Visit to a distributor of school construction sets. He wants a motorised toy car kit that children from about ten build themselves in class, then use to learn how a drive trades speed for pull. He expects to sell 50,000 a year. It is a cheap product.

What he asks for:

- Three forward speeds. The child changes speed by hand with the car stopped, without tools, in under half a minute. The whole drive must be in plain sight.
- On a smooth classroom floor with fresh cells, the fastest speed is at least 1.5 m/s. The slowest stays below 0.7 m/s, so a child can walk beside it. Each speed is at least twice the next one down. The car only has to run straight.
- Children will hold the wheels while the motor runs. A minute of that must not damage anything.
- Ordinary round cells from any shop, changed without tools. One set should last a double lesson, 90 minutes of driving.
- The built car, leads included, goes into a storage tray compartment 140 mm long, 130 mm wide and 95 mm high.
- Under 200 g with cells, because cars do drive off tables.
- A free, flat platform of at least 50 x 65 mm on the finished car, for the pupils' own light cardboard additions.

It has to work with the sets the schools already own. Those use plain 2 mm steel rods and holes at 5 mm pitch, and pupils will want to move shafts and add pieces from them.

The children have a small cross-head screwdriver, a ruler and scissors. There is no soldering, glue pot or press in the classroom. Use is indoors and dry.

Processes and suppliers are open.

The designer's answer:

**What the speeds ask of the drive**

A 130-frame toy motor is the cheap choice: 3 V, 20.4 x 15.4 x 25.1 mm, with a 2 mm shaft. On two alkaline cells I expect 8,500 rpm at 0.7 mN m, and at most 12,000 rpm unloaded. On 27 mm tyres 12,000 rpm would be 17 m/s, so staying below 0.7 m/s takes more than 24 : 1.

The car should weigh about 155 g, or 1.52 N. With rolling and bearing drag taken as 6 % of that, the driven axle needs 1.52 x 0.06 x 13.5 = 1.2 mN m.

**Belts, because children hold the wheels**

Toothed gears would pass a blocked wheel straight back to the motor and stall it. Rubber belts slip first. A 1.2 mm square belt slips at about 0.6 N. On the motor pulley, where it runs at 5 mm diameter, that is 0.6 x 2.5 = 1.5 mN m, under half of the 3.5 mN m stall torque. A child can also see a belt and lift it across.

**Three stages and a row of three**

The axle's pulley must stay inside the tyre, so one stage from a 5 mm pulley gives about 5 : 1 at most. Two stages of 23.2 to 5 give 21.5 : 1, still 0.79 m/s at 12,000 rpm. They would also put the pulleys for changing speed on the axle, under the deck.

I use three belts and two countershafts. Measured at mid-belt, the pulleys are 23.2, 17.2 and 9.2 mm:

- motor to upper shaft: 23.2 / 5 = 4.64
- upper to lower shaft: 0.40, 1 or 2.52, by moving one belt
- lower shaft to front axle: 23.2 / 9.2 = 2.52

Overall that is 4.6, 11.7 and 29.5. With 5 % creep in each belt, 8,500 rpm gives 2.2, 0.9 and 0.35 m/s. The belt's path is 102.9 mm on the outer pairs and 104.0 mm on the middle pair, so one belt serves all three.

**Torque at the axle**

Each belt with its bearings takes about 8 %. The fast setting gives 0.7 x 4.64 x 0.92³ = 2.5 mN m against the 1.2 needed. The middle setting gives 6.4. The slow one could give 16, but the final belt slips at 0.6 x 11.6 = 7 mN m, so it pulls hardly more than the middle one. That is the price of the slip protection, but speed against pull is the lesson. The final belt must therefore carry 16 / 11.6 = 1.4 N without slipping; its section, its drag in the fast setting and the floor clearance are to be worked out. The middle belt then pulls 0.7 x 4.64 x 0.92 / 4.6 = 0.65 N, just over the 0.6 at which it slips, so it is to be tested as well. On the floor the front tyres spin first: 16 mN m asks 16 / 13.5 = 1.2 N of them, and with the cells over the rear axle they carry only about a third of the car's 1.52 N. The slow setting's full pull can be felt only at a wheel held by hand.

**A short deck with a second floor**

Battery box, motor and shaft tower fill a 120 x 75 mm deck. Adding 50 mm of length for the free platform would make 170 mm, and the tray allows 140. So a 60 x 75 mm canopy stands over the battery box on four 2 mm posts, with 30 mm clear beneath. The box top is at 20.5 mm, which leaves room to lift it off its hook-and-loop tape and slide it out sideways.

Both plates are ABS, 2.5 mm thick, injection moulded, with slots and spare rod holes. A window in the deck passes the axle pulley, which rises 4.8 mm above the deck's top.

**The tower: perforated steel strip**

Two uprights of 0.8 mm stainless strip, 10 mm wide, carry the countershafts directly in 2.3 mm holes at 5 mm pitch. Pupils can move the shafts, and a drop of oil is enough. The shafts stand 20 and 45 mm above the deck.

A finger pushing sideways at the upper shaft loads the bend hardest, where two holes leave 5.4 mm of width. Each newton gives 44 x 6 / (5.4 x 0.8²) = 76 MPa. Annealed 304 would bend for good below 3 N; half-hard strip at 760 MPa takes about 10 N. The deck's narrow edge rail gives way earlier, at an estimated 4 N, still to be tested. A collar pushed on without the shaft being held loads it with about 10 N, so the rail must be widened by closing the outermost slots beside the uprights.

The four axle brackets are bent from the same 0.8 mm steel, 20 mm long, so that a front one's own screw stands 7.5 mm ahead of the axle. On a 10 mm bracket it would stand 2.5 mm off, and its 3.8 mm head would foul the axle by 1.9 + 1 - 2.5 = 0.4 mm, so no bracket could be screwed on after the axle. At 200,000 brackets and 100,000 uprights a year, progressive dies suit both. Each bracket has two axle holes. The front axle uses the upper and the rear axle the lower, so the car stands 2.3° nose down.

**Holding on a plain rod without tools**

Set screws would need a key and an insert in every hub. Instead, each injection-moulded polypropylene pulley and wheel slides on a 2.04 mm bore and grips by a land of 1.94 mm, only 1.2 mm long. I estimate 47 N to push a pulley along and 16 mN m of grip once the plastic has relaxed, against 7 from the belts, or 16 at the axle once the final belt carries 1.4 N; both are to be tested. Posts grip by four small crush ribs in each plate. Posts, shafts and axles are cut from hard-drawn steel wire and nickel plated; the tyres are moulded TPE. Soft TPU collars outside the uprights hold the countershafts with 0.5 mm of float.

**Motor, cells and wiring**

The motor lies on one flat under a moulded ABS bridge, screwed from below. A key on the bridge snaps into a slot in the can.

Running current is 0.15 + 0.2 x 1.95 = 0.54 A, so 90 minutes takes 0.81 Ah. AAA cells give roughly 0.6 Ah at that current and AA cells about 1.5. Four AA cells would add 46 g plus a larger box and pass 200 g, so it is two, in a bought box with lid and switch.

A resettable fuse in the box holds 0.75 A and trips at 1.3 A, below the 1.5 A I expect from a jammed motor. The fuse and the motor's leads are soldered before packing. A plug pair joins box and motor, and a cable tie takes the pull off the motor's tabs.

**Building it, and replacing a belt**

1. Screw the rear brackets under the deck. Pass the front axle, which comes with its pulley pressed on, through the final belt, draw the belt up through the window and lift the pulley in after it. Slip a front bracket on each end and screw it on. Fit the motor with its pulley and bridge, then the right upright.
2. The countershafts come with their pulleys pressed on. Enter both in the right upright, slid 8 mm to the right, and hang the belts over them.
3. Screw down the left upright, push the shafts through it and fit the collars.
4. Add the rear axle.
5. Tie down the leads. Fit the canopy and spacers. Slip both wheels on each axle by finger, lay the car on its side and lean on the upper wheel until both are home. Stretch the belts into their grooves, then fit the battery box.

With the collars off, the countershafts slide aside for a new belt. The final belt also needs the left front wheel and bracket taken off.

**Check against the brief**

- Fastest at least 1.5 m/s: missed with the loosest pulleys or wheels, which turn on their rods so that the car stands still, until their lands grip surely. With a sure grip 2.2 by calculation with fresh cells; to be tested.
- Slowest below 0.7 m/s: met, 0.57 even at 12,000 rpm without creep.
- Steps of at least two: missed likewise by a car that stands still. With a sure grip met by calculation, 2.5 each in ratio and somewhat less on the floor, 2.5 x 10,300 / 11,300 = 2.3 at the least, since the motor slows most in the fast setting.
- Speed traded for pull: missed. The slow setting gives 7 mN m at the axle against the middle one's 6.4, until the final belt carries 1.4 N. On the floor it stays missed even then, as the front tyres bear only 1.52 / 3 = 0.5 N; how to bring more weight over the driven axle is to be worked out.
- Change by hand in half a minute: one belt to move, no tools; time to be tested.
- Runs straight: both axles turn in fixed brackets, with 0.2 mm of play in the holes; the drift is to be measured.
- Wheels held for a minute: the belts limit the motor to 1.5 mN m. That draws about 1 A, which may not trip the fuse, so heating is to be tested.
- 90 minutes on one set: to be tested.
- Drive in plain sight: met above the deck only; the axle's pulley hangs mostly below it, by 16.7 of its 24 mm, and shows through its window. Unless the distributor agrees to that, the deck must be cut away further round it.
- Cells: met, two AA. The box slides out and its lid opens by hand.
- Tray: met. The car is 120 long (of 140) and 78 high (of 95), 96.4 wide over the wheels and about 112 with the loose leads (of 130).
- Under 200 g: met by estimate, 155 g. A fall from a table is to be tried once the deck's rail is wider.
- Platform: met, 60 x 75 mm against 50 x 65.
- 2 mm rods and 5 mm pitch: met. The rod holes in the uprights and in both plates stand 5 mm apart; at the slots' 6 mm, a set's piece would already miss the next hole by 1 mm. The plates have one middle row, 35 mm or seven steps from each edge row, as a pair of rows 2.5 mm off the middle would stand 35 - 2.5 = 32.5 mm away, six and a half steps. Two holes of the deck's middle row give way to the motor bridge's screws. How firmly the plates' plain 1.98 mm holes grip a pupil's rod is to be tested.
- Tools: to be tested. The children's own are enough, but pushing a pulley or wheel on to its rod takes about 47 N, and more once even the loosest must grip with 16 mN m, which is a lot for a ten-year-old. A bare 2 mm end can pierce a palm at that force, so all three shafts come with their pulleys pressed on, and an axle's two wheels are pressed home together, against the bench; the front brackets go on after the axle.
- Cheap: not costed. The cost of a kit is to be worked out, and the distributor asked for his price limit. Ten moulds and two dies are the main outlay.

**Weak spots**

The axle belt clears the floor by only 1.3 mm, so carpet is out. A front bracket hangs on one screw ahead of the axle, so each newton that pulls the bracket down loads that screw with about 10 / 2.5 = 4 N; how much it bears is to be tested. The rods have no shoulders, so the pulleys are pressed on to a gauge, and one that has shifted is set with a ruler and lined up by eye. The uprights move about 3 mm per newton at the top, so a child must hold the shaft while pushing on a collar. The loosest accepted pulley is only 0.002 mm tighter than the thinnest bare rod, so it may turn on the rod before the belts slip. That one I can't accept: at about 16 x 0.002 / 0.06 = 0.5 mN m the car stands still, and every speed asked for is missed. The lands, the wheels' included, must be both lengthened and held to closer limits until the loosest outgrips its belt, with 16 mN m at the axle. Their length, their limits and the push that the tightest wheel then asks of a child are to be worked out. Crush ribs lose grip each time a post is pulled out; how many rebuilds they last must be known before release.

Neither the stronger final belt, nor the surer grip of pulleys and wheels, nor the wider deck rail, nor more weight over the driven axle is in the model that follows yet, and all four hold up its release.

design.py (build123d, millimetres) builds the pieces and their assembly, and ends with product, the parts list, where each made piece names the folder of its shop programs. Its other words: bodies: what moves as one, the first standing still; joins: how the copies of a body hold; joints: a tree, each at 0 in the pose drawn; holds_by: the pair that keeps a setting, or hand, or load; couples: gears, screws, belts and cables; rolls: how it runs on the floor; cables: drawn only; order: each copy with the way it comes from, and how far; show: about six seconds of the product at work; comes_out: pulls right out; along: threaded on before the wire is fixed; in_place: wound, tied or threaded where it sits; yearly: how many are made in a year; spec: the ratings, loads, sizes and flows of such a product; aside: pushed off its place meanwhile; drives: what moves each axis; tolerances: datums, sizes and fits that matter, by piece. Part 1 of 2:

FILE: design.py
"""Three-speed belt car: a 130 motor drives the front axle through three belts and two countershafts."""
import math

from build123d import *


# Places on the car are measured from the middle of the deck's top: x forward, y to the left, z up.

# The building system: plain rods, which run straight in the holes of the strips with a drop of oil.
# What is pressed goes on by hand, except the pulleys that come on their shafts. A bore slides on the rod, and grips it by one short land or, in a plate, by crush ribs.
PITCH = 5
ROD_D = 2
SLIDE_D, RAMP_L = 2.04, 0.2  # the bore that keeps a hub or post square, and its ramp to the land
PRESS_D, PRESS_L = 1.94, 1.2  # the land of a pulley or wheel; a plate's ribs stand on the same diameter
PRESS_BAND, ROD_BAND = 0.032, 0.026  # each way on a land, and under size on the drawn wire: the widest land grips the thinnest rod
PLATE_HOLE_D = 1.98  # the plates' spare holes
RIBS, RIB_W, RIB_L = 4, 0.25, 1  # a post crushes their crests, so the ABS round it stretches under 1 %
PILOT_D = 1.8  # takes a tapping screw
CLEAR_D = 2.3  # a rod runs in it and a screw passes
LEAD_IN = 0.3
DRAFT, LEAST_DRAFT = 1, 0.6
SHUT_DRAFT = 3  # on the edge of an opening along which a mould's halves shut on each other
SIDES = (-1, 1)  # right, left

# Deck and canopy
DECK_L, DECK_W, PLATE_T, PLATE_R = 120, 75, 2.5, 1
EDGE_Y = DECK_W / 2 - PITCH / 2
END_X = DECK_L / 2 - PITCH / 2
SLOT_W, SLOT_R, SLOT_PITCH, SLOT_FIRST, SLOTS = 3.4, 0.4, 6, 7, 5
SLOT_YS = [SLOT_FIRST + k * SLOT_PITCH for k in range(SLOTS)]
SLOT_L = 10 * PITCH
SCORE_PITCH, SCORE_W, SCORE_DEPTH = 10, 1, 0.6
WINDOW_L = 35
POST_L = 35  # held by short ribs at each end, a post leans a little to take up the scatter of the holes in the two plates
POSTS = [(x, side * EDGE_Y) for x in (-END_X, -PITCH / 2) for side in SIDES]

# Uprights and axle brackets
SHEET_T, BEND_R = 0.8, 1.2  # half hard: an upright springs back from 10 N at the upper shaft
HEEL = BEND_R + SHEET_T
TOWER_X, UPRIGHT_Y = 35, EDGE_Y - PITCH - SHEET_T / 2  # middle of the strip, and its inner face
UPRIGHT_W, UPRIGHT_H, UPRIGHT_R, UPRIGHT_ROWS = 10, 47.5, 2, 9
FOOT_L, FOOT_HOLE = DECK_W / 2 - UPRIGHT_Y, EDGE_Y - UPRIGHT_Y
EAR_Y, EAR_HOLES = 30.2, (4.7, 7.9)  # inner face, holes below the deck; all holes keep two thicknesses from the bend
EAR_H, EAR_TIP_W, EAR_R, EAR_HOLE_D = 10.2, 3.4, 2, 2.2  # the ear widens to the foot's whole length
BRACKET_L, BRACKET_W, BRACKET_R = 20, DECK_W / 2 - EAR_Y, 0.8
BRACKET_HOLE = EDGE_Y - EAR_Y

# Shafts, as (x, z)
SHAFT_L, WHEELBASE = 75, 80
AXLE_L = 90
UPPER = (TOWER_X - PITCH / 2, UPRIGHT_ROWS * PITCH)
LOWER = (TOWER_X - PITCH / 2, 4 * PITCH)
FRONT = (WHEELBASE / 2, -PLATE_T - EAR_HOLES[0])
REAR = (-WHEELBASE / 2, -PLATE_T - EAR_HOLES[1])
UPRIGHT_SCREW_XS = (TOWER_X - PITCH / 2, TOWER_X + PITCH / 2)  # they also pin the front bracket
BRACKET_SCREW_XS = (FRONT[0] + 1.5 * PITCH, REAR[0] + PITCH / 2, REAR[0] - PITCH / 2)  # the front one goes in past the axle
COLLAR_D, COLLAR_L, END_FLOAT = 5, 3, 0.25
COLLAR_BORE = 1.8  # soft: it is set and pulled off with about 10 N
COLLAR_Y = UPRIGHT_Y + SHEET_T + END_FLOAT
SPACER_D, SPACER_BORE, SPACER_L, SPACER_EDGE = 4, 2.2, 8, 0.2  # a standard M2 sleeve, loose between bracket and wheel
AXLE_FLOAT = 0.5  # to each side

# Pulleys and belts
LARGE_D, MIDDLE_D, SMALL_D = 24, 18, 10
RIM_W, PULLEY_L, HUB_D = 3, 6.5, 5.5  # in a row, each hub butts on the next pulley
GROOVE_DEPTH, GROOVE_FLOOR_W, GROOVE_MOUTH_W = 1, 1.25, 1.5
WEB_T, RIM_T, ROOT_R = 1.7, 1.3, 0.5
MOTOR_PULLEY_D, MOTOR_PULLEY_FLOOR_D, MOTOR_PULLEY_W, MOTOR_PULLEY_MOUTH_W = 6.5, 3.8, 3.6, 2.2
NOSE_D, NOSE_L = 4, 1.2
BELT_T, BELT_STRETCH = 1.2, 0.1
BELT_PULL = 0.6  # N, at which a belt of 60 Shore A slips
BELT_CREEP = 0.05  # the share of speed that each belt loses at rated load
BELT_DRAG = 0.08  # the share of torque that each belt and its plain bearings take
MOTOR_BELT_Y, MIDDLE_BELT_Y, FINAL_BELT_Y = -20, -7.5, 20
STEP_YS = [MIDDLE_BELT_Y + k * PULLEY_L for k in range(3)]  # fast, middle, slow
SHAFT_SLIDE = 8  # slid so far to the right, both countershafts stand clear of the left upright and its screws

# Wheels, along their axis from the tyre's inner face
WHEEL_Y = 40
TYRE_D, TYRE_W, TYRE_SHOULDER, TYRE_STRETCH = 27, 8, 1.6, 0.5
SIPES, SIPE_W, SIPE_DEPTH, SIPE_SLANT = 40, 0.5, 0.2, 25
WHEEL_D, WHEEL_W, WHEEL_WALL = 19.6, 8.2, 1.2
FLANGE_D, FLANGE_Z, FLANGE_T = 21.6, 1.5, 1  # the tyre is stretched on against it
BOSS_D, BOSS_END = 4.6, EAR_Y + SHEET_T + SPACER_L + AXLE_FLOAT - WHEEL_Y
SPOKES, SPOKE_W, SPOKE_BACK, SPOKE_FACE = 5, 3.4, 5.2, 7.4
FORK_R, FORK_ANGLE, WINDOW_R = 6.6, 45, 0.8
FLUTE_W, FLUTE_DEPTH = 1.5, 0.7
CAP_D, CAP_H, CAP_R, STUD_D, STUD_R, LIP_R = 1.8, 1, 0.6, 0.8, 1.8, 0.45
FRONT_SPOKE, REAR_SPOKE = 0, -92

# Motor: the 130 frame
MOTOR_D, MOTOR_FLATS, MOTOR_L = 20.4, 15.4, 25.1
MOTOR_SHAFT_L, MOTOR_BOSS_D, MOTOR_BOSS_H = 9, 6.15, 1.6
MOTOR = (PITCH, MOTOR_FLATS / 2)
MOTOR_FACE_Y = -14
CAN_L, CAN_T, CAN_R, FACE_HOLE_D, FACE_HOLE_R = 20.5, 0.5, 0.9, 1.6, 5
LANCE_Z, LANCE_L, LANCE_W = -2.5, 2, 3.5
BUSH_D, BUSH_L = 4.5, 1.6
MAGNET_BORE, MAGNET_L, MAGNET_H = 13.6, 12, 11
STACK_D, STACK_L, STACK_Z, POLE_W, SHOE_T, SLOT_GAP = 13, 8, -9.5, 2, 1, 1.6
COIL_T, COIL_FROM, COIL_TO = 1.2, 2.4, 4.8
COMMUTATOR_D, COMMUTATOR_L, COMMUTATOR_Z = 3.6, 6, -20
CAP_T, TAB_X, TAB_W, TAB_T, TAB_L, BRUSH_Z = 1.2, 7.6, 2, 0.3, 3.5, -21.5
# The usual 3 V winding: 12000 rpm and 0.15 A without load, 0.54 A at rated load, 2.1 A stalled
MOTOR_RPM, MOTOR_TORQUE, MOTOR_STALL = 8500, 0.0007, 0.0035  # rpm on two alkaline cells and N m at rated load, N m stalled

# Motor holder
HOLDER_L, HOLDER_W, HOLDER_R, HOLDER_Y, HOLDER_SCREWS = 29, 12, 0.6, -PITCH / 2, 5 * PITCH
LEG_H, ROOF_L, ROOF_T = 15, 19, 1.4
PAD_L, PAD_W, PAD_H = 6, 7, 1
PILOT_L = 7.5
SADDLE_D, HEADROOM = MOTOR_D - 0.1, 0.15  # the legs nip the can's sides, and the roof stays off its flat
POCKET_L, POCKET_W, POCKET_Y, POCKET_H = 1.9, 2.6, 3.5, 13.7  # in line with the screws
KEY_Y, KEY_L, KEY_H, KEY_OUT = MOTOR_FACE_Y - LANCE_Z - HOLDER_Y, LANCE_L - 0.2, 3, 0.4  # in the can's rear lance, it holds the motor both ways
FINGER_T, FINGER_H, FINGER_REACH = 1.4, 9.3, KEY_L / 2 + LEAD_IN - KEY_Y  # on the rear leg, it carries the key

# Screws
SCREW_D, SCREW_PITCH, SCREW_L = 2.2, 0.8, 6
LONG_SCREW_L = 8  # for the holder
HEAD_D, HEAD_H, HEAD_R, TIP_D, TIP_L, CORE_D = 3.8, 1.5, 0.8, 1.4, 0.5, 1.6
RECESS_D, RECESS_W, RECESS_DEPTH = 2.4, 0.5, 1.2

# Battery box for two IEC LR6 (AA) cells, from the middle of its underside
BOX_X, BOX_W, BOX_L, BOX_H, BOX_R, BOX_WALL = -39.5, 33, 68, 18.5, 1.5, 1.4
SEAM_Z, END_SEAM_Z, SEAM_GAP, SKIRT_T = 7.5, 1.8, 0.1, 0.7
LID_MARK, LID_MARK_D, LID_MARK_DEPTH = (-12.5, 26), 3.6, 0.3
CATCH, CATCH_L, CATCH_W, CATCH_DEPTH = (8, -29), 7, 2, 0.8
TAPE_W, TAPE_L, TAPE_T = 25, 50, 1  # each half of the hook-and-loop tape under it
CELL_D, CELL_L, CELL_X, NUB_D, NUB_L = 14.3, 50.3, 7.6, 5.1, 1.2
CELL_PLAY = 0.2  # cells go up to 14.5
CELL_Z = BOX_H - BOX_WALL - CELL_PLAY - CELL_D / 2
CONTACT_W, CONTACT_T, PIP_H = 9, 0.4, 0.6
SPRING_D, SPRING_WIRE, SPRING_L = 6, 0.6, 5  # fitted; 9 long when free
BOX_END = BOX_L / 2 - BOX_WALL  # the inner face of each end wall
BAY_FROM = SKIRT_T - BOX_END
BAY_TO = BAY_FROM + 2 * CONTACT_T + SPRING_L + CELL_L + PIP_H
BRIDGE_L = 2 * CELL_X + CONTACT_W
BULKHEAD_T, TAG_W, TAG_L = 1, 2, 2.5
SWITCH_X, SWITCH_L, SWITCH_W, SWITCH_H, SWITCH_PIN, SWITCH_PINS = 0, 8.6, 4.4, 3.5, 1.5, 2.5
KNOB_W, KNOB_L, SLIDER_L, SLIDER_W, SLIDER_T, SWITCH_TRAVEL = 2, 4, 5, 3.4, 1.5, 2
WIRE_D = 1.4
OUTLET_X, OUTLET_Z, OUTLET_L, OUTLET_H = 10.5, 4, 4.5, 2

# Resettable fuse in the box's switch bay, one leg soldered to the plus tag
FUSE_D, FUSE_T, FUSE_PITCH, FUSE_WIRE = 7.4, 3, 5.1, 0.5
FUSE_LEG, FUSE_FOOT = 4.7, 3.2  # from the disc's middle to the bend, and from there to the tip

# Cable tie that holds the motor's leads to a bar of the deck
TIE_AT = (-12, SLOT_YS[3] + SLOT_PITCH / 2, 0)
TIE_W, TIE_T, TIE_HEAD = 2.5, 1, (4.7, 5, 3.6)

# Wire-to-wire plug pair, 2.5 mm pitch
PLUG_AT, PLUG_HEADING, PLUG_PITCH = (0, 53, 9.5), -19, 2.5
PLUG_L, SOCKET_L, PLUG_W, PLUG_H = 13, 14, 6, 4
SOCKET_W, SOCKET_H, CONTACT_D = 7.4, 5, 1.6
BARB_X, BARB_L, BARB_W = 6.5, 2.5, 1.2

# The rear axle runs in the brackets' lower holes, so the car stands nose down.
RAKE = math.degrees(math.atan2(FRONT[1] - REAR[1], WHEELBASE))
CHASSIS = Location((0, 0, TYRE_D / 2 - (FRONT[1] + REAR[1]) / 2 * math.cos(math.radians(RAKE))), (0, RAKE, 0))

UP = (Align.CENTER, Align.CENTER, Align.MIN)
DOWN = (Align.CENTER, Align.CENTER, Align.MAX)


def both(values):
    return [side * v for side in SIDES for v in values]


def plate_holes():
    columns = both([PITCH / 2 + k * PITCH for k in range(round(DECK_L / 2 / PITCH))])
    rows = [(x, y) for x in columns for y in (0, *both([EDGE_Y]))]
    bands = [(x, y) for x in both([PITCH / 2, END_X]) for y in both(range(PITCH, round(EDGE_Y), PITCH))]
    return rows + bands


def socket_outline(depth, d, land):
    """The side of a bore that takes a rod's end, from its mouth at z = 0: lead-in, sliding bore, and the land, which ends at the rod's chamfer."""
    grip = depth - LEAD_IN - land
    return [(SLIDE_D / 2 + LEAD_IN, 0), (SLIDE_D / 2, LEAD_IN), (SLIDE_D / 2, grip - RAMP_L), (d / 2, grip), (d / 2, depth - LEAD_IN)]


def post_socket():
    """The room for a post, down from z = 0: a sliding bore with crush ribs. The post's chamfer stops on a cone when its end is flush"""
    bore, tip = SLIDE_D / 2, ROD_D / 2 - LEAD_IN
    side = [(bore + LEAD_IN, 0), (bore, LEAD_IN), (bore, PLATE_T - (bore - tip)), (tip, PLATE_T)]
    rib = [*socket_outline(PLATE_T, PRESS_D, RIB_L)[2:-1], (PRESS_D / 2, PLATE_T), (bore, PLATE_T)]
    with BuildPart() as room:
        with BuildSketch(Plane.XZ):
            Polygon((0, 0), *[(r, -z) for r, z in side], (0, -PLATE_T), align=None)
        revolve()
        for k in range(RIBS):
            with BuildSketch(Plane.XZ.rotated((0, 0, k * 360 / RIBS))):
                Polygon(*[(r, -z) for r, z in rib], align=None)
            revolve(revolution_arc=math.degrees(2 * RIB_W / PRESS_D), mode=Mode.SUBTRACT)
    return room.part


def slotted_plate(window=False, pilots=(), clear_of=()):
    """The system's plate: smooth face on z = 0, snapping grooves in the other. Spare holes keep a pitch away from clear_of"""
    with BuildPart() as plate:
        with BuildSketch():
            RectangleRounded(DECK_L, DECK_W, PLATE_R)
        extrude(amount=-PLATE_T, taper=DRAFT)
        with BuildSketch():
            with Locations(*[(x, y) for x in both([DECK_L / 4]) for y in both(SLOT_YS)]):
                RectangleRounded(SLOT_L, SLOT_W, SLOT_R)
            if window:
                with Locations((DECK_L / 2 - PITCH - WINDOW_L / 2, SLOT_YS[2])):
                    RectangleRounded(WINDOW_L, 2 * SLOT_PITCH + SLOT_W, SLOT_R)
        extrude(amount=-PLATE_T, mode=Mode.SUBTRACT)
        with BuildSketch(Plane.XZ):
            with Locations((0, -PLATE_T)), GridLocations(SCORE_PITCH, 0, DECK_L // SCORE_PITCH - 1, 1):
                Polygon((-SCORE_W / 2, 0), (SCORE_W / 2, 0), (0, SCORE_DEPTH), align=None)
        extrude(amount=DECK_W / 2, both=True, mode=Mode.SUBTRACT)
        with BuildSketch(Plane.YZ):
            with Locations((0, -PLATE_T)):
                Polygon((-SCORE_W / 2, 0), (SCORE_W / 2, 0), (0, SCORE_DEPTH), align=None)
        extrude(amount=DECK_L / 2, both=True, mode=Mode.SUBTRACT)
        with Locations(*[at for at in plate_holes() if at not in [*pilots, *POSTS] and all(math.dist(at, p) >= PITCH for p in clear_of)]):
            Hole(PLATE_HOLE_D / 2)
        with Locations(*POSTS):
            add(post_socket(), mode=Mode.SUBTRACT)
        if pilots:
            with Locations(*pilots):
                Hole(PILOT_D / 2)
    return plate.part


def make_deck():
    holder_screws = [(MOTOR[0] + x, HOLDER_Y) for x in both([HOLDER_SCREWS / 2])]
    pilots = [(x, y) for x in UPRIGHT_SCREW_XS + BRACKET_SCREW_XS for y in both([EDGE_Y])]
    with BuildPart() as deck:
        add(slotted_plate(window=True, pilots=pilots, clear_of=holder_screws))
        with Locations(*holder_screws):
            Hole(CLEAR_D / 2)  # the holder's screws pass freely
    return deck.part


def make_canopy():
    with BuildPart() as canopy:
        add(slotted_plate())
        split(bisect_by=Plane.YZ, keep=Keep.BOTTOM)
    return canopy.part


def rod(length):
    with BuildPart() as wire:
        Cylinder(ROD_D / 2, length)
        chamfer(wire.edges().filter_by(GeomType.CIRCLE), LEAD_IN)
    return wire.part


def make_post():
    return rod(POST_L)


def make_countershaft():
    return rod(SHAFT_L)


def make_axle():
    return rod(AXLE_L)


def angle_strip(width, foot, height):
    """A bent strip: the foot lies on z = 0 toward +y, the leg's back is y = 0."""
    with BuildPart() as strip:
        with BuildSketch(Plane.YZ) as section:
            Polygon((0, 0), (foot, 0), (foot, SHEET_T), (SHEET_T, SHEET_T), (SHEET_T, height), (0, height), align=None)
            fillet(section.vertices().sort_by_distance((SHEET_T, SHEET_T, 0))[0], BEND_R)
            fillet(section.vertices().sort_by_distance((0, 0, 0))[0], HEEL)
        extrude(amount=width / 2, both=True)
    return strip.part


def make_upright():
    with BuildPart() as upright:
        add(angle_strip(UPRIGHT_W, FOOT_L, UPRIGHT_H))
        fillet(upright.edges().filter_by(Axis.Y).group_by(Axis.Z)[-1], UPRIGHT_R)
        fillet(upright.edges().filter_by(Axis.Z).group_by(Axis.Y)[-1], UPRIGHT_R)
        with Locations(Plane.XZ):
            with Locations(*[(x, (k + 1) * PITCH) for x in both([PITCH / 2]) for k in range(UPRIGHT_ROWS)]):
                Hole(CLEAR_D / 2)
        with Locations(*[(x, FOOT_HOLE) for x in both([PITCH / 2])]):
            Hole(CLEAR_D / 2)
        for x in both([PITCH / 2]):  # the bend runs through a row of holes, which open outward
            radial = Plane((x, HEEL, HEEL), x_dir=(1, 0, 0), z_dir=(0, -1, -1))
            for reach in (BEND_R / 2, HEEL + SHEET_T):
                with BuildSketch(radial.offset(reach)):
                    Ellipse(CLEAR_D / 2, reach * math.tan(CLEAR_D / (BEND_R + HEEL)))
            loft(mode=Mode.SUBTRACT)
    return upright.part


def make_axle_bracket():
    half = [(BRACKET_L / 2, 0), (BRACKET_L / 2, HEEL), (EAR_TIP_W / 2, EAR_H)]
    with BuildPart() as bracket:
        add(angle_strip(BRACKET_L, BRACKET_W, EAR_H))
        fillet(bracket.edges().filter_by(Axis.Z).group_by(Axis.Y)[-1], BRACKET_R)
        with BuildSketch(Plane.XZ) as ear:
            Polygon(*half, *[(-x, z) for x, z in half[::-1]], align=None)
            fillet(ear.vertices().group_by(Axis.Y)[-1], EAR_R)
        extrude(amount=BRACKET_W, both=True, mode=Mode.INTERSECT)
        with Locations(Plane.XZ):
            with Locations(*[(0, z) for z in EAR_HOLES]):
                Hole(EAR_HOLE_D / 2)
        with Locations(*[(x, BRACKET_HOLE) for x in both([PITCH / 2, 1.5 * PITCH])]):
            Hole(CLEAR_D / 2)
    return bracket.part


def bore_outline(length):
    """The inner side of a pulley's section, from z = length down to 0: lead-in, sliding bore, the land under the rim, lead-in."""
    return [*[(r, length - z) for r, z in socket_outline(length, PRESS_D, PRESS_L)], (PRESS_D / 2 + LEAD_IN, 0)]


def taper(length, draft=DRAFT):
    return length * math.tan(math.radians(draft))


def make_collar():
    bore = COLLAR_BORE / 2
    with BuildPart() as collar:
        with BuildSketch(Plane.XZ) as section:
            Polygon((bore, 0), (COLLAR_D / 2, 0), (COLLAR_D / 2 - taper(COLLAR_L), COLLAR_L), (bore, COLLAR_L), align=None)
            fillet(section.vertices().group_by(Axis.X)[-2], LEAD_IN)
            chamfer(section.vertices().group_by(Axis.X)[0], LEAD_IN)
        revolve()
    return collar.part


def make_axle_spacer():
    with BuildPart() as spacer:
        Cylinder(SPACER_D / 2, SPACER_L, align=UP)
        chamfer(spacer.edges().filter_by(GeomType.CIRCLE), SPACER_EDGE)
        Hole(SPACER_BORE / 2)
    return spacer.part


def rim_outline(d, floor_d, width, mouth):
    """The outer side of a pulley's section, from z = 0 up."""
    mid = width / 2
    return [(d / 2, 0), (d / 2, mid - mouth / 2), (floor_d / 2, mid - GROOVE_FLOOR_W / 2),
            (floor_d / 2, mid + GROOVE_FLOOR_W / 2), (d / 2, mid + mouth / 2), (d / 2, width)]


def pulley(d):
    """Flat face on z = 0, hub toward +z; the larger ones are dished on the hub's side."""
    floor_d = d - 2 * GROOVE_DEPTH
    dish_r = floor_d / 2 - RIM_T
    dish = [(dish_r, RIM_W), (dish_r - LEAD_IN, WEB_T), (HUB_D / 2, WEB_T)] if d > SMALL_D else [(HUB_D / 2, RIM_W)]
    with BuildPart() as wheel:
        with BuildSketch(Plane.XZ) as section:
            Polygon(*rim_outline(d, floor_d, RIM_W, GROOVE_MOUTH_W), *dish,
                    (HUB_D / 2 - taper(PULLEY_L), PULLEY_L), *bore_outline(PULLEY_L), align=None)
            fillet([v for v in section.vertices() if any(math.dist((v.X, v.Y), p) < 0.01 for p in dish[-2:])], ROOT_R)
        revolve()
    return wheel.part


def make_large_pulley():
    return pulley(LARGE_D)


def make_middle_pulley():
    return pulley(MIDDLE_D)


def make_small_pulley():
    return pulley(SMALL_D)


def make_motor_pulley():
    length = MOTOR_PULLEY_W + NOSE_L
    with BuildPart() as wheel:
        with BuildSketch(Plane.XZ):
            Polygon(*rim_outline(MOTOR_PULLEY_D, MOTOR_PULLEY_FLOOR_D, MOTOR_PULLEY_W, MOTOR_PULLEY_MOUTH_W),
                    (NOSE_D / 2, length), *bore_outline(length), align=None)
        revolve()
    return wheel.part


def pitch_d(d):
    """A pulley's diameter at the middle of its belt."""
    return d - 2 * GROOVE_DEPTH + BELT_T


MOTOR_PITCH_D = MOTOR_PULLEY_FLOOR_D + BELT_T
MOTOR_RUN = (MOTOR, MOTOR_PITCH_D, UPPER, pitch_d(LARGE_D))
MIDDLE_RUN = (UPPER, pitch_d(LARGE_D), LOWER, pitch_d(SMALL_D))
FINAL_RUN = (LOWER, pitch_d(SMALL_D), FRONT, pitch_d(LARGE_D))
FAST_RATIO = math.prod(run[3] / run[1] for run in (MOTOR_RUN, MIDDLE_RUN, FINAL_RUN))  # 4.6; the other steps give 11.7 and 29.5


def belt_free_length(a, d_a, b, d_b):
    span = math.dist(a, b)
    return round((2 * span + math.pi * (d_a + d_b) / 2 + (d_a - d_b) ** 2 / (4 * span)) / (1 + BELT_STRETCH))


def belt(a, d_a, b, d_b):
    """A square belt as it lies round two pulleys, in the plane y = 0."""
    span, heading = math.dist(a, b), math.atan2(b[1] - a[1], b[0] - a[0])
    spread = math.acos((d_a - d_b) / 2 / span)

    def touch(centre, d, angle):
        return centre[0] + d / 2 * math.cos(heading + angle), centre[1] + d / 2 * math.sin(heading + angle)

    with BuildPart() as band:
        with BuildSketch(Plane.XZ):
            for grow, mode in ((BELT_T, Mode.ADD), (-BELT_T, Mode.SUBTRACT)):
                with BuildLine():
                    Line(touch(b, d_b + grow, spread), touch(a, d_a + grow, spread))
                    ThreePointArc(*[touch(a, d_a + grow, t) for t in (spread, math.pi, -spread)])
                    Line(touch(a, d_a + grow, -spread), touch(b, d_b + grow, -spread))
                    ThreePointArc(*[touch(b, d_b + grow, t) for t in (-spread, 0, spread)])
                make_face(mode=mode)
        extrude(amount=BELT_T / 2, both=True)
    return band.part


def make_motor_belt():
    return belt(*MOTOR_RUN)


def make_middle_belt():
    return belt(*MIDDLE_RUN)


def make_final_belt():
    return belt(*FINAL_RUN)


def forked_spoke(width):
    """A spoke along +x that flares into the rim."""
    flare = WHEEL_D / 2 - FORK_R
    tip = width / 2 + flare * math.tan(math.radians(FORK_ANGLE))
    return [(0, -width / 2), (FORK_R, -width / 2), (WHEEL_D / 2, -tip), (WHEEL_D / 2, tip), (FORK_R, width / 2), (0, width / 2)]


def window_outline():
    """The gap between the spoke along +x and the next one."""
    step = 2 * math.pi / SPOKES
    flank = forked_spoke(SPOKE_W)[3:5]
    mirrored = [(x * math.cos(step) + y * math.sin(step), x * math.sin(step) - y * math.cos(step)) for x, y in flank]
    return [(SPOKE_W / 2 / math.tan(step / 2), SPOKE_W / 2), *flank[::-1], *mirrored]


def make_wheel():
    outer, inner, seat = WHEEL_D / 2, WHEEL_D / 2 - WHEEL_WALL, FLANGE_Z + FLANGE_T
    with BuildPart() as wheel:
        with Locations((0, 0, SPOKE_BACK)):
            Cylinder(inner + WHEEL_WALL / 2, SPOKE_FACE - SPOKE_BACK, align=UP)
        with BuildSketch(Plane.XY.offset(SPOKE_FACE)) as windows:
            with PolarLocations(0, SPOKES):
                Polygon(*window_outline(), align=None)
            fillet(windows.vertices(), WINDOW_R)
        extrude(amount=SPOKE_BACK - SPOKE_FACE, taper=DRAFT, mode=Mode.SUBTRACT)
        with BuildSketch(Plane.XY.offset(SPOKE_FACE)):
            with PolarLocations(0, SPOKES):
                Polygon(*forked_spoke(FLUTE_W), align=None)
        extrude(amount=-FLUTE_DEPTH, mode=Mode.SUBTRACT)
        with BuildSketch(Plane.XZ) as barrel:
            Polygon((inner + taper(SPOKE_BACK - FLANGE_Z), FLANGE_Z), (FLANGE_D / 2, FLANGE_Z), (FLANGE_D / 2, seat),
                    (outer + taper(WHEEL_W - seat), seat), (outer, WHEEL_W),
                    (inner + taper(WHEEL_W - SPOKE_BACK), WHEEL_W), (inner, SPOKE_BACK), align=None)
            fillet(barrel.vertices().group_by(Axis.Y)[-1], LIP_R)
        revolve()
        with BuildSketch(Plane.XZ):
            floor = AXLE_L / 2 - WHEEL_Y  # the axle's end stops on it
            bore = [(r, BOSS_END + z) for r, z in socket_outline(floor - BOSS_END, PRESS_D, PRESS_L)]
            Polygon((BOSS_D / 2 - taper(SPOKE_BACK - BOSS_END), BOSS_END), (BOSS_D / 2, SPOKE_BACK), (0, SPOKE_BACK), (0, floor),
                    (PRESS_D / 2, floor), *bore[::-1], align=None)
        revolve()
        with Locations((0, 0, SPOKE_FACE - FLUTE_DEPTH)):
            Cylinder(CAP_D / 2, CAP_H, align=UP)
            with PolarLocations(STUD_R, SPOKES):
                Cylinder(STUD_D / 2, FLUTE_DEPTH / 2, align=UP)
        fillet(wheel.edges().sort_by_distance((0, 0, WHEEL_W))[0], CAP_R)
    return wheel.part


def make_tyre():
    bore, recess, seat = (WHEEL_D - TYRE_STRETCH) / 2, (FLANGE_D - TYRE_STRETCH) / 2, FLANGE_Z + FLANGE_T
    with BuildPart() as tyre:
        with BuildSketch(Plane.XZ) as section:
            Polygon((FLANGE_D / 2 + LEAD_IN, 0), (TYRE_D / 2, 0), (TYRE_D / 2, TYRE_W),
                    *[(bore + taper(WHEEL_W - z), z) for z in (TYRE_W, seat)],
                    (recess, seat), (recess, FLANGE_Z), align=None)
            fillet(section.vertices().group_by(Axis.X)[-1], TYRE_SHOULDER)
        revolve()
        sipes = []
        for side in SIDES:  # herringbone tread
            for k in range(SIPES):
                turn = Rot(0, 0, (k + (side > 0) / 2) * 360 / SIPES)
                sipes.append(turn * Location((TYRE_D / 2, 0, TYRE_W / 2 + side * TYRE_W / 4), (side * SIPE_SLANT, 0, 0)))
        with Locations(*sipes):
            Box(2 * SIPE_DEPTH, SIPE_W, TYRE_W / 2 - SIPE_W, mode=Mode.SUBTRACT)
    return tyre.part


def holder_saddle():
    """The arch for the 130 can. Its flanks run off the round at a tangent and open toward the feet, which leads the can in"""
    axis, lean = MOTOR[1] + HEADROOM, math.radians(SHUT_DRAFT)
    x, z = SADDLE_D / 2 * math.cos(lean), axis + SADDLE_D / 2 * math.sin(lean)
    flare = x + taper(z, SHUT_DRAFT)
    with BuildSketch(Plane.XZ) as saddle:
        with Locations((0, axis)):
            Circle(SADDLE_D / 2)
            Rectangle(SADDLE_D, MOTOR_FLATS, mode=Mode.INTERSECT)
        Polygon((-flare, 0), (flare, 0), (x, z), (-x, z), align=None)
    return saddle.sketch


def make_motor_holder():
    """Its feet seat on z = 0, the deck, so the screws bend nothing. The legs spring apart until the key snaps into the can's lance."""
    roof = MOTOR_FLATS + HEADROOM + ROOF_T
    side = -SADDLE_D / 2
    with BuildPart() as holder:
        with BuildSketch():
            Rectangle(HOLDER_L, HOLDER_W)
        extrude(amount=roof, taper=LEAST_DRAFT)
        with Locations(*[(x, 0, LEG_H) for x in both([(ROOF_L + HOLDER_L) / 4 + 1])]):
            Box((HOLDER_L - ROOF_L) / 2 + 2, HOLDER_W, roof, align=UP, mode=Mode.SUBTRACT)
        fillet([e for e in holder.edges() if abs(e.center().X) > HOLDER_L / 2 - HOLDER_R and e.center().Z > 0], HOLDER_R)
        fillet(holder.edges().group_by(Axis.Z)[-1].filter_by(Axis.Y), HOLDER_R)
        with BuildSketch(Plane.XY.offset(roof)):
            RectangleRounded(PAD_L, PAD_W, HOLDER_R)
        extrude(amount=PAD_H, taper=DRAFT)
        with BuildSketch():  # the finger
            with Locations((side, -FINGER_REACH / 2)):
                Rectangle(2 * FINGER_T, FINGER_REACH)
        extrude(amount=FINGER_H, taper=LEAST_DRAFT)
        with BuildSketch(Plane.YZ):  # the finger rises from the foot like a gusset
            Polygon((-FINGER_REACH, 0), (-HOLDER_W / 2, 0), (-FINGER_REACH, FINGER_H - KEY_H), align=None)
        extrude(amount=-HOLDER_L / 2, mode=Mode.SUBTRACT)
        extrude(holder_saddle(), amount=HOLDER_W, both=True, mode=Mode.SUBTRACT)
        with BuildSketch(Plane.XZ.offset(-KEY_Y)):  # the key, with a ramp under it
            Polygon((side - LEAD_IN, FINGER_H - KEY_H), (side + KEY_OUT, MOTOR[1]),
                    (side + KEY_OUT, FINGER_H), (side - LEAD_IN, FINGER_H), align=None)
        extrude(amount=KEY_L / 2, both=True)
        with BuildSketch():
            with GridLocations(HOLDER_SCREWS, 2 * POCKET_Y, 2, 2):
                Rectangle(POCKET_L, POCKET_W)
        extrude(amount=POCKET_H, taper=LEAST_DRAFT, mode=Mode.SUBTRACT)
        with GridLocations(HOLDER_SCREWS, 0, 2, 1):
            Cone(PILOT_D / 2, PILOT_D / 2 - taper(PILOT_L, LEAST_DRAFT), PILOT_L, align=UP, mode=Mode.SUBTRACT)
            Cone(PILOT_D / 2 + LEAD_IN, 0, PILOT_D / 2 + LEAD_IN, align=UP, mode=Mode.SUBTRACT)
            with Locations((0, 0, PILOT_L)):
                Cone(PILOT_D / 2, PILOT_D / 2 + taper(LEG_H - PILOT_L), LEG_H - PILOT_L, align=UP, mode=Mode.SUBTRACT)
        with Locations((0, 0, roof + PAD_H)):
            Hole(PLATE_HOLE_D / 2)
    return holder.part


def screw(length):
    with BuildPart() as body:
        with BuildSketch(Plane.XZ) as section:
            Polygon((0, -length), (TIP_D / 2, -length), (SCREW_D / 2, TIP_L - length), (SCREW_D / 2, 0), (HEAD_D / 2, 0),
                    (HEAD_D / 2, HEAD_H), (0, HEAD_H), align=None)
            fillet(section.vertices().group_by(Axis.X)[-1].sort_by(Axis.Y)[-1], HEAD_R)
        revolve()
        for plane in (Plane.XZ, Plane.YZ):  # cross recess
            with BuildSketch(plane):
                floor = HEAD_H - RECESS_DEPTH
                Polygon((-RECESS_W, floor), (RECESS_W, floor), (RECESS_D / 2, HEAD_H), (-RECESS_D / 2, HEAD_H), align=None)
            extrude(amount=RECESS_W / 2, both=True, mode=Mode.SUBTRACT)
    return body.part


def make_screw():
    with BuildPart() as body:
        add(screw(SCREW_L))
        with BuildSketch(Plane.XZ):  # the turns that stand out of the deck, as rings
            with Locations(*[(0, TIP_L - SCREW_L + (k + 0.5) * SCREW_PITCH) for k in range(3)]):
                Polygon((CORE_D / 2, 0), (SCREW_D / 2, -SCREW_PITCH * 0.4), (SCREW_D / 2, SCREW_PITCH * 0.4), align=None)
        revolve(mode=Mode.SUBTRACT)
    return body.part


def make_long_screw():
    return screw(LONG_SCREW_L)


# The motor's parts: the can's face lies on z = 0, the shaft points to +z, the flats face y.
def can_outline(inset, z):
    with BuildSketch(Plane.XY.offset(z)) as outline:
        Circle(MOTOR_D / 2 - inset)
        Rectangle(MOTOR_D, MOTOR_FLATS - 2 * inset, mode=Mode.INTERSECT)
    return outline.sketch


def make_motor_can():
    with BuildPart() as can:
        extrude(can_outline(0, 0), -CAN_L)
        fillet(can.faces().sort_by(Axis.Z)[-1].edges(), CAN_R)
        extrude(can_outline(CAN_T, -CAN_T), -CAN_L, mode=Mode.SUBTRACT)
        Cylinder(MOTOR_BOSS_D / 2, MOTOR_BOSS_H, align=UP)
        Hole(BUSH_D / 2)
        with Locations((0, FACE_HOLE_R)):
            Hole(FACE_HOLE_D / 2, 2 * CAN_T)
        with Locations((0, 0, LANCE_Z)):
            Box(MOTOR_D, LANCE_W, LANCE_L, mode=Mode.SUBTRACT)  # lanced where the magnets stop
    return can.part


def make_motor_magnet():
    with BuildPart() as magnet:
        with BuildSketch(Plane.XY.offset(STACK_Z)):
            Circle(MOTOR_D / 2 - CAN_T)
            Circle(MAGNET_BORE / 2, mode=Mode.SUBTRACT)
            Rectangle(MOTOR_D, MAGNET_H, align=(Align.MIN, Align.CENTER), mode=Mode.INTERSECT)
        extrude(amount=MAGNET_L / 2, both=True)
    return magnet.part


def make_motor_end_cap():
    with BuildPart() as cap:
        extrude(can_outline(0, -CAN_L), CAN_L - MOTOR_L)
        extrude(can_outline(CAN_T, -CAN_L), CAP_T)
        extrude(can_outline(CAN_T + CAP_T, CAP_T - MOTOR_L), MOTOR_L, mode=Mode.SUBTRACT)
        with Locations((0, 0, -MOTOR_L)):
            Cylinder(MOTOR_BOSS_D / 2, BUSH_L, align=DOWN)
            Hole(BUSH_D / 2)
            with GridLocations(2 * TAB_X, 0, 2, 1):
                Box(TAB_T, TAB_W, 2 * CAP_T, mode=Mode.SUBTRACT)
    return cap.part


def make_motor_bush():
    with BuildPart() as bush:
        Cylinder(BUSH_D / 2, BUSH_L, align=UP)
        Hole(ROD_D / 2 + 0.02)
    return bush.part


def make_motor_brush():
    """A leaf that lies on the commutator, in one with its solder tab."""
    leaf_y = COMMUTATOR_D / 2
    with BuildPart() as brush:
        with Locations((TAB_X, 0, BRUSH_Z)):
            Box(TAB_T, TAB_W, MOTOR_L + TAB_L + BRUSH_Z, align=DOWN)
        with BuildSketch(Plane.XY.offset(BRUSH_Z)):
            Polygon((TAB_X - TAB_T / 2, 0), (TAB_X + TAB_T / 2, 0), (TAB_X + TAB_T / 2, leaf_y + TAB_T), (-1, leaf_y + TAB_T),
                    (-1, leaf_y), (TAB_X - TAB_T / 2, leaf_y), align=None)
        extrude(amount=TAB_W / 2, both=True)
    return brush.part


def make_motor_shaft():
    with BuildPart() as shaft:
        with Locations((0, 0, MOTOR_SHAFT_L)):
            Cylinder(ROD_D / 2, MOTOR_SHAFT_L + MOTOR_L + BUSH_L, align=DOWN)
        chamfer(shaft.edges().filter_by(GeomType.CIRCLE), LEAD_IN)
    return shaft.part


def make_motor_armature():
    with BuildPart() as stack:
        with BuildSketch(Plane.XY.offset(STACK_Z)):
            Circle(STACK_D / 2)
            Circle(STACK_D / 2 - SHOE_T, mode=Mode.SUBTRACT)
            with PolarLocations(STACK_D / 2, 3, start_angle=60):
                Rectangle(3 * SHOE_T, SLOT_GAP, mode=Mode.SUBTRACT)
            with PolarLocations(0, 3):
                Rectangle((STACK_D - SHOE_T) / 2, POLE_W, align=(Align.MIN, Align.CENTER))
            Circle(POLE_W)
            Circle(ROD_D / 2, mode=Mode.SUBTRACT)
        extrude(amount=STACK_L / 2, both=True)
    return stack.part


def make_motor_coil():
    with BuildPart() as coil:
        with BuildSketch(Plane.YZ.offset(COIL_FROM)):
            with Locations((0, STACK_Z)):
                RectangleRounded(POLE_W + 2 * COIL_T, STACK_L + 2 * COIL_T, COIL_T)
                Rectangle(POLE_W, STACK_L, mode=Mode.SUBTRACT)
        extrude(amount=COIL_TO - COIL_FROM)
    return coil.part


def make_motor_commutator():
    with BuildPart() as commutator:
        with Locations((0, 0, COMMUTATOR_Z)):
            Cylinder(COMMUTATOR_D / 2, COMMUTATOR_L)
            with PolarLocations(COMMUTATOR_D / 2, 3):
                Box(0.6, 0.3, COMMUTATOR_L, mode=Mode.SUBTRACT)
            Hole(ROD_D / 2)
    return commutator.part


def box_body():
    with BuildPart() as body:
        Box(BOX_W, BOX_L, BOX_H, align=UP)
        fillet(body.edges(), BOX_R)
    return body.part


def lid_room(play):
    """What the lid takes of the box: the top, the right end wall and two skirts, each with a rib that runs in the case."""
    outer, inner, under = BOX_W / 2 + 1, BOX_W / 2 - SKIRT_T + play, BOX_H - BOX_WALL + play
    low, rib = SEAM_Z + play, inner - 0.35
    half = [(outer, BOX_H + 1), (outer, low), (rib, low), (rib, SEAM_Z + 1 - play), (inner, SEAM_Z + 1 - play), (inner, under)]
    with BuildPart() as room:
        with BuildSketch(Plane.XZ.offset(play - BOX_END)):
            Polygon(*[(-x, z) for x, z in half], *half[::-1], align=None)
        extrude(amount=BOX_L)
        with Locations((0, -BOX_END - play, END_SEAM_Z + play)):
            Box(2 * outer, 2 * BOX_WALL, BOX_H, align=(Align.CENTER, Align.MAX, Align.MIN))
    return room.part


def make_battery_case():
    with BuildPart() as case:
        add(box_body())
        add(lid_room(0), mode=Mode.SUBTRACT)
        inside = BOX_W - 2 * BOX_WALL
        for start, end in ((BAY_FROM, BAY_TO), (BAY_TO + BULKHEAD_T, BOX_END)):  # cells, switch
            with Locations((0, (start + end) / 2, BOX_WALL)):
                Box(inside, end - start, BOX_H, align=UP, mode=Mode.SUBTRACT)
        with Locations((0, (BAY_FROM + BAY_TO) / 2, BOX_WALL)):
            Box(2 * CELL_X - CELL_D - 0.2, CELL_L - 2 * SPRING_L, CELL_D * 0.7, align=UP)
        with Locations(*[(0, (BAY_FROM + BAY_TO) / 2 + y, BOX_WALL) for y in both([CELL_L / 4])]):
            Box(inside, BULKHEAD_T, CELL_Z - CELL_D / 2 - BOX_WALL, align=UP)  # the cells lie on two ribs
        with Locations(*[(x, BAY_FROM, BOX_WALL) for x in both([BRIDGE_L / 2])]):
            Box(2 * BULKHEAD_T, CONTACT_T + BULKHEAD_T, CELL_D, align=(Align.CENTER, Align.MIN, Align.MIN))  # slots for the bridge
        with Locations((0, BAY_FROM + CONTACT_T / 2, CELL_Z)):
            Box(BRIDGE_L, CONTACT_T, CONTACT_W, mode=Mode.SUBTRACT)
        with Locations((SWITCH_X, BOX_END - SWITCH_H / 2, BOX_WALL)):
            Box(SWITCH_L + 2 * BULKHEAD_T, SWITCH_H + BULKHEAD_T, CELL_Z + SWITCH_W / 2, align=UP)  # the switch's pocket
        with Locations((SWITCH_X, BOX_END - SWITCH_H / 2, CELL_Z)):
            Box(SWITCH_L, SWITCH_H, SWITCH_W, mode=Mode.SUBTRACT)
        with Locations((SWITCH_X, BOX_END - SWITCH_H, CELL_Z)):
            Box(SWITCH_L - 2 * BULKHEAD_T, 2 * BULKHEAD_T, 2 * SWITCH_W, mode=Mode.SUBTRACT)
        with Locations(*[(x, BAY_TO, CELL_Z) for x in both([CELL_X])]):
            Box(TAG_W, 3 * BULKHEAD_T, CONTACT_T, mode=Mode.SUBTRACT)
        with Locations((SWITCH_X, BOX_L / 2, CELL_Z)):
            Box(KNOB_W + SWITCH_TRAVEL, 2 * BOX_WALL, KNOB_W + 0.4, mode=Mode.SUBTRACT)
        with BuildSketch(Plane.XZ.offset(-BOX_L / 2)):
            with Locations((OUTLET_X, OUTLET_Z)):
                SlotOverall(OUTLET_L, OUTLET_H)
        extrude(amount=BOX_WALL, mode=Mode.SUBTRACT)
    return case.part


def make_battery_lid():
    with BuildPart() as lid:
        add(box_body())
        add(lid_room(SEAM_GAP), mode=Mode.INTERSECT)
        with Locations((*LID_MARK, BOX_H)):
            Hole(LID_MARK_D / 2, LID_MARK_DEPTH)
        with Locations((*CATCH, BOX_H)):
            Box(CATCH_L, CATCH_W, CATCH_DEPTH, align=DOWN, mode=Mode.SUBTRACT)  # for the thumbnail
    return lid.part


def contact_plate(length, cells):
    """Its back on y = 0, with a pip for each cell: it meets the plus pole, or carries the spring."""
    with BuildPart() as plate:
        with BuildSketch(Plane.XZ):
            RectangleRounded(length, CONTACT_W, 1)
        extrude(amount=CONTACT_T)
        with BuildSketch(Plane.XZ):
            with GridLocations(2 * CELL_X, 0, cells, 1):
                Circle(SPRING_D / 2 - SPRING_WIRE)
        extrude(amount=CONTACT_T + PIP_H)
    return plate.part


def make_cell_bridge():
    return contact_plate(BRIDGE_L, 2)


def make_cell_terminal():
    with BuildPart() as terminal:
        add(contact_plate(CONTACT_W, 1))
        Box(TAG_W, TAG_L, CONTACT_T, align=(Align.CENTER, Align.MIN, Align.CENTER))
    return terminal.part


def make_cell_spring():
    with BuildPart() as spring:
        Cylinder(SPRING_D / 2, SPRING_L, align=UP)
        Hole(SPRING_D / 2 - SPRING_WIRE)
    return spring.part


def make_switch_body():
    with BuildPart() as switch:
        Box(SWITCH_L, SWITCH_W, SWITCH_H, align=DOWN)
        with Locations((0, 0, -CONTACT_T)):
            Box(SLIDER_L + SWITCH_TRAVEL, SLIDER_W + 0.1, SLIDER_T + 0.1, align=DOWN, mode=Mode.SUBTRACT)
        Box(KNOB_W + SWITCH_TRAVEL, KNOB_W + 0.1, CONTACT_T, align=DOWN, mode=Mode.SUBTRACT)
        with Locations((0, 0, -SWITCH_H)), GridLocations(SWITCH_PINS, 0, 2, 1):
            Box(0.4, 0.8, SWITCH_PIN, align=DOWN)
    return switch.part


def make_switch_knob():
    with BuildPart() as knob:
        with Locations((-SWITCH_TRAVEL / 2, 0, -CONTACT_T - 0.05)):
            Box(KNOB_W, KNOB_W, KNOB_L, align=UP)
            Box(SLIDER_L, SLIDER_W, SLIDER_T, align=DOWN)
        chamfer(knob.edges().group_by(Axis.Z)[-1], LEAD_IN)
    return knob.part


def make_cell():
    with BuildPart() as cell:
        Cylinder(CELL_D / 2, CELL_L - NUB_L, align=UP)
        chamfer(cell.edges().filter_by(GeomType.CIRCLE), 0.4)
        Cylinder(NUB_D / 2, CELL_L, align=UP)
    return cell.part


def make_tape():
    with BuildPart() as tape:
        Box(TAPE_W, TAPE_L, TAPE_T, align=UP)
    return tape.part


def make_fuse():
    with BuildPart() as fuse:
        Cylinder(FUSE_D / 2, FUSE_T, rotation=(90, 0, 0))
        fillet(fuse.edges().filter_by(GeomType.CIRCLE), FUSE_T / 3)
        with GridLocations(FUSE_PITCH, 0, 2, 1):
            Cylinder(FUSE_WIRE / 2, FUSE_LEG, align=UP)
        with BuildSketch(Plane.XZ.offset(-FUSE_WIRE)):  # this leg is bent over to lie on the tag
            with Locations((FUSE_PITCH / 2, FUSE_LEG)):
                Circle(FUSE_WIRE / 2)
        extrude(amount=FUSE_WIRE + FUSE_FOOT)
    return fuse.part


def make_cable_tie():
    """Drawn tight round a bar, whose top is z = 0, and the two leads that lie on it; the tail is cut off at the head."""
    width, height = SLOT_PITCH - SLOT_W, PLATE_T + WIRE_D
    with BuildPart() as tie:
        with Locations((0, (width + TIE_T) / 2, WIRE_D)):
            Box(*TIE_HEAD, align=UP)
        fillet(tie.edges().filter_by(Axis.Z), TIE_T)
        with BuildSketch(Plane.YZ):
            with Locations((0, WIRE_D - height / 2)):
                RectangleRounded(width + 2 * TIE_T, height + 2 * TIE_T, TIE_T)
                Rectangle(width, height, mode=Mode.SUBTRACT)
        extrude(amount=TIE_W / 2, both=True)
    return tie.part


def make_lead_connector():
    # The battery's plug (-x) latched in the motor's socket (+x), hanging on its leads; one piece
    with BuildPart() as pair:
        with Locations((SOCKET_L / 2, 0, 0)):
            Box(SOCKET_L, SOCKET_W, SOCKET_H)
        with Locations((-PLUG_L / 2, 0, 0)):
            Box(PLUG_L, PLUG_W, PLUG_H)
        chamfer(pair.edges().filter_by(Axis.X), LEAD_IN)
        with BuildSketch(Plane.XZ):  # latch
            top = SOCKET_H / 2
            Polygon((-2, top), (4, top), (4, top + 0.6), (8, top + 0.9), (8, top + 1.7), (-2, top + 1.2), align=None)
        extrude(amount=PLUG_PITCH / 2 + 0.5, both=True)
        with Locations(*[(-BARB_X, y, 0) for y in both([PLUG_PITCH / 2])]):
            Box(BARB_L, BARB_W, PLUG_H, align=UP, mode=Mode.SUBTRACT)  # windows for the contacts' barbs
        with Locations(*[Location((0, y, 0), (0, 90, 0)) for y in both([PLUG_PITCH / 2])]):
            Hole(CONTACT_D / 2)
    return pair.part


def on_car(x, y, z, turn=(0, 0, 0)):
    return CHASSIS * Location((x, y, z), turn)


def across(shaft, y, side=1, spin=0):
    """On a shaft at y, with the piece's z to the left (1) or right (-1); spin lifts its x from the forward direction."""
    return on_car(shaft[0], y, shaft[1], (-90 * side, 0, 0)) * Rot(0, 0, -side * spin)


def in_groove(shaft, y, side=1, width=RIM_W):
    return across(shaft, y - side * width / 2, side)


def point(*p, frame=CHASSIS):
    return [round(v, 3) for v in (frame * Location(p)).position]

def way(*d, frame=CHASSIS):
    return [round(v, 5) for v in ((frame * Location(d)).position - frame.position).normalized()]


IN_MOTOR = across(MOTOR, MOTOR_FACE_Y, -1)
IN_BOX = on_car(BOX_X, 0, 2 * TAPE_T)
IN_FUSE = IN_BOX * Pos(-CELL_X - FUSE_PITCH / 2, BAY_TO + BULKHEAD_T + FUSE_FOOT + 0.1, CELL_Z + (CONTACT_T + FUSE_WIRE) / 2 - FUSE_LEG)
IN_SWITCH = IN_BOX * Location((SWITCH_X, BOX_END, CELL_Z), (-90, 0, 0))
IN_PLUG = on_car(*PLUG_AT, (0, 0, PLUG_HEADING))
WHEELS = [across(axle, side * WHEEL_Y, side, spin) for axle, spin in ((FRONT, FRONT_SPOKE), (REAR, REAR_SPOKE)) for side in SIDES]
UNDER = -PLATE_T - SHEET_T

if __name__ == "__main__":
    post, upright, bracket, countershaft, axle = make_post(), make_upright(), make_axle_bracket(), make_countershaft(), make_axle()
    large, middle, small = make_large_pulley(), make_middle_pulley(), make_small_pulley()
    collar, spacer, wheel, tyre = make_collar(), make_axle_spacer(), make_wheel(), make_tyre()
    short_screw, long_screw, cell = make_screw(), make_long_screw(), make_cell()
    magnet, bush, brush, coil = make_motor_magnet(), make_motor_bush(), make_motor_brush(), make_motor_coil()
    terminal, spring, tape = make_cell_terminal(), make_cell_spring(), make_tape()
    assembly = Compound(children=[
        CHASSIS * make_deck(),  # Deck-1
        on_car(0, 0, POST_L - 2 * PLATE_T, (180, 0, 0)) * make_canopy(),  # Canopy-1
        *[on_car(x, y, POST_L / 2 - PLATE_T) * post for x, y in POSTS],  # Post
        *[on_car(TOWER_X, side * UPRIGHT_Y, 0, (0, 0, 90 - 90 * side)) * upright for side in SIDES],  # Upright
        *[on_car(x, side * EAR_Y, -PLATE_T, (180, 0, 90 + 90 * side)) * bracket for x in (FRONT[0], REAR[0]) for side in SIDES],  # Axle bracket
        *[on_car(x, side * EDGE_Y, SHEET_T) * short_screw for side in SIDES for x in UPRIGHT_SCREW_XS],  # Screw
        *[on_car(x, side * EDGE_Y, UNDER, (180, 0, 0)) * short_screw for x in BRACKET_SCREW_XS for side in SIDES],  # Screw
        *[on_car(MOTOR[0] + x, HOLDER_Y, -PLATE_T, (180, 0, 0)) * long_screw for x in both([HOLDER_SCREWS / 2])],  # Long screw
        on_car(MOTOR[0], HOLDER_Y, 0) * make_motor_holder(),  # Motor holder-1
        IN_MOTOR * make_motor_can(),  # Motor can-1
        IN_MOTOR * make_motor_end_cap(),  # Motor end cap-1
        *[IN_MOTOR * Rot(0, 0, a) * magnet for a in (0, 180)],  # Motor magnet
        *[IN_MOTOR * Pos(0, 0, z) * bush for z in (0, -MOTOR_L - BUSH_L)],  # Motor bush
        *[IN_MOTOR * Rot(0, 0, a) * brush for a in (0, 180)],  # Motor brush
        IN_MOTOR * make_motor_shaft(),  # Motor shaft-1
        IN_MOTOR * make_motor_armature(),  # Motor armature-1
        *[IN_MOTOR * Rot(0, 0, a) * coil for a in (0, 120, 240)],  # Motor coil
        IN_MOTOR * make_motor_commutator(),  # Motor commutator-1
        in_groove(MOTOR, MOTOR_BELT_Y, -1, MOTOR_PULLEY_W) * make_motor_pulley(),  # Motor pulley-1
        *[across(shaft, 0) * countershaft for shaft in (UPPER, LOWER)],  # Countershaft
        *[across(shaft, side * COLLAR_Y, side) * collar for shaft in (UPPER, LOWER) for side in SIDES],  # Collar
        in_groove(UPPER, MOTOR_BELT_Y) * large,  # Large pulley-1
        in_groove(UPPER, STEP_YS[0]) * large,  # Large pulley-2
        in_groove(UPPER, STEP_YS[1]) * middle,  # Middle pulley-1
        in_groove(UPPER, STEP_YS[2]) * small,  # Small pulley-1
        in_groove(LOWER, STEP_YS[0]) * small,  # Small pulley-2
        in_groove(LOWER, STEP_YS[1]) * middle,  # Middle pulley-2
        in_groove(LOWER, STEP_YS[2]) * large,  # Large pulley-3
        in_groove(LOWER, FINAL_BELT_Y) * small,  # Small pulley-3
        in_groove(FRONT, FINAL_BELT_Y, -1) * large,  # Large pulley-4
        on_car(0, MOTOR_BELT_Y, 0) * make_motor_belt(),  # Motor belt-1
        on_car(0, MIDDLE_BELT_Y, 0) * make_middle_belt(),  # Middle belt-1
        on_car(0, FINAL_BELT_Y, 0) * make_final_belt(),  # Final belt-1
        *[across(shaft, 0) * axle for shaft in (FRONT, REAR)],  # Axle
        *[place * Pos(0, 0, BOSS_END - SPACER_L) * spacer for place in WHEELS],  # Axle spacer
        *[place * wheel for place in WHEELS],  # Wheel
        *[place * tyre for place in WHEELS],  # Tyre
        on_car(BOX_X, 0, 0) * tape,  # Hook tape-1
        on_car(BOX_X, 0, TAPE_T) * tape,  # Loop tape-1
        IN_BOX * make_battery_case(),  # Battery case-1
        IN_BOX * make_battery_lid(),  # Battery lid-1
        IN_BOX * Location((0, BAY_FROM, CELL_Z), (0, 0, 180)) * make_cell_bridge(),  # Cell bridge-1
        *[IN_BOX * Pos(x, BAY_TO, CELL_Z) * terminal for x in both([CELL_X])],  # Cell terminal
        IN_BOX * Location((-CELL_X, BAY_FROM + CONTACT_T, CELL_Z), (-90, 0, 0)) * spring,  # Cell spring-1
        IN_BOX * Location((CELL_X, BAY_TO - CONTACT_T, CELL_Z), (90, 0, 0)) * spring,  # Cell spring-2
        IN_BOX * Location((-CELL_X, BAY_FROM + CONTACT_T + SPRING_L, CELL_Z), (-90, 0, 0)) * cell,  # Cell-1
        IN_BOX * Location((CELL_X, BAY_TO - CONTACT_T - SPRING_L, CELL_Z), (90, 0, 0)) * cell,  # Cell-2
        IN_SWITCH * make_switch_body(),  # Switch body-1
        IN_SWITCH * make_switch_knob(),  # Switch knob-1
        IN_FUSE * make_fuse(),  # Fuse-1
        IN_PLUG * make_lead_connector(),  # Lead connector-1
        on_car(*TIE_AT) * make_cable_tie(),  # Cable tie-1
    ])


def copies(name, *numbers):
    return [f"{name}-{n}" for n in numbers]


def stock(material):
    """What is ordered for a piece: the grade and, for strip and wire, its temper."""
    return {"material": material, **({"temper": TEMPERS[material]} if material in TEMPERS else {})}


def made(folder, material, finish):
    return {"folder": folder, **stock(material), "finish": finish}


def bought(name, material, finish, grams, **more):
    return {"bought": name, "material": material, "finish": finish, "grams": grams, **more}


def bought_screw(length, grams):
    thread = {"male": True, "d": SCREW_D, "pitch": -SCREW_PITCH, "from": [0, 0, 0], "to": [0, 0, -length]}
    return bought(f"self-tapping pan-head screw {SCREW_D} x {length}, blunt tip", "steel", "nickel", grams, threads=[thread])


def bought_belt(run, finish, grams):
    return bought(f"square rubber drive belt {BELT_T} mm, 60 Shore A, endless, {belt_free_length(*run)} long", "rubber", finish, grams)


def press_bores(*places):
    return {"features": [{"at": list(at), "d": PRESS_D, "size": [-PRESS_BAND, PRESS_BAND]} for at in places]}


def hinge(name, shaft, y=0):
    return {"name": name, "type": "hinge", "on": "frame", "moves": name, "at": point(shaft[0], y, shaft[1]), "axis": [0, 1, 0]}


def put(names, direction, travel):
    return {"put": names, "from": way(*direction), "travel": travel}


def move(direction, travel):
    return [round(v * travel, 3) for v in way(*direction)]


def lead(colour, *through):
    return {"d": WIRE_D, "finish": f"{colour} plastic", "through": [["frame", point(*p, frame=f), way(*d, frame=f)] for f, p, d in through]}


def through_outlet(x):
    return [(IN_BOX, (OUTLET_X + x, y, OUTLET_Z), LEFT) for y in (BOX_END, BOX_L / 2 + 1)]


def through_plug(y):
    return [(IN_PLUG, (x, y, 0), AHEAD) for x in (-PLUG_L, 0, SOCKET_L)]


def through_tie(y):
    return [(CHASSIS, (TIE_AT[0] + x, TIE_AT[1] + y, WIRE_D / 2), AHEAD) for x in both([TIE_W / 2 + 0.5])]


def motor_tab(x, heading):
    return CHASSIS, (MOTOR[0] + x, MOTOR_FACE_Y + MOTOR_L + TAB_L, MOTOR[1]), heading


MOTOR_UNIT = f"small brushed DC motor 130, {MOTOR_D} x {MOTOR_FLATS} x {MOTOR_L}, shaft {ROD_D} x {MOTOR_SHAFT_L}, 3 V, 12000 rpm"
BOX_UNIT = "battery holder with lid and switch 2 x AA, 68 x 33 x 18.5, 3 V"
PLUG_UNIT = "wire-to-wire connector pair SM 2.5 mm, 2 poles, 3 A"
TAPE_UNIT = f"self-adhesive hook-and-loop tape {TAPE_W} x {TAPE_L}, low profile, a pair"
STRIP, WIRE = "stainless steel 304", "steel C45"
TEMPERS = {STRIP: "half hard to ASTM A666, yield 760 MPa", WIRE: "hard drawn and straightened"}
GREEN, NATURAL = "#6fee3c plastic", "#eeeee6 plastic"
ROTOR = ["Motor shaft-1", "Motor armature-1", *copies("Motor coil", 1, 2, 3), "Motor commutator-1"]
STATOR = ["Motor can-1", "Motor end cap-1", *copies("Motor magnet", 1, 2), *copies("Motor bush", 1, 2), *copies("Motor brush", 1, 2)]
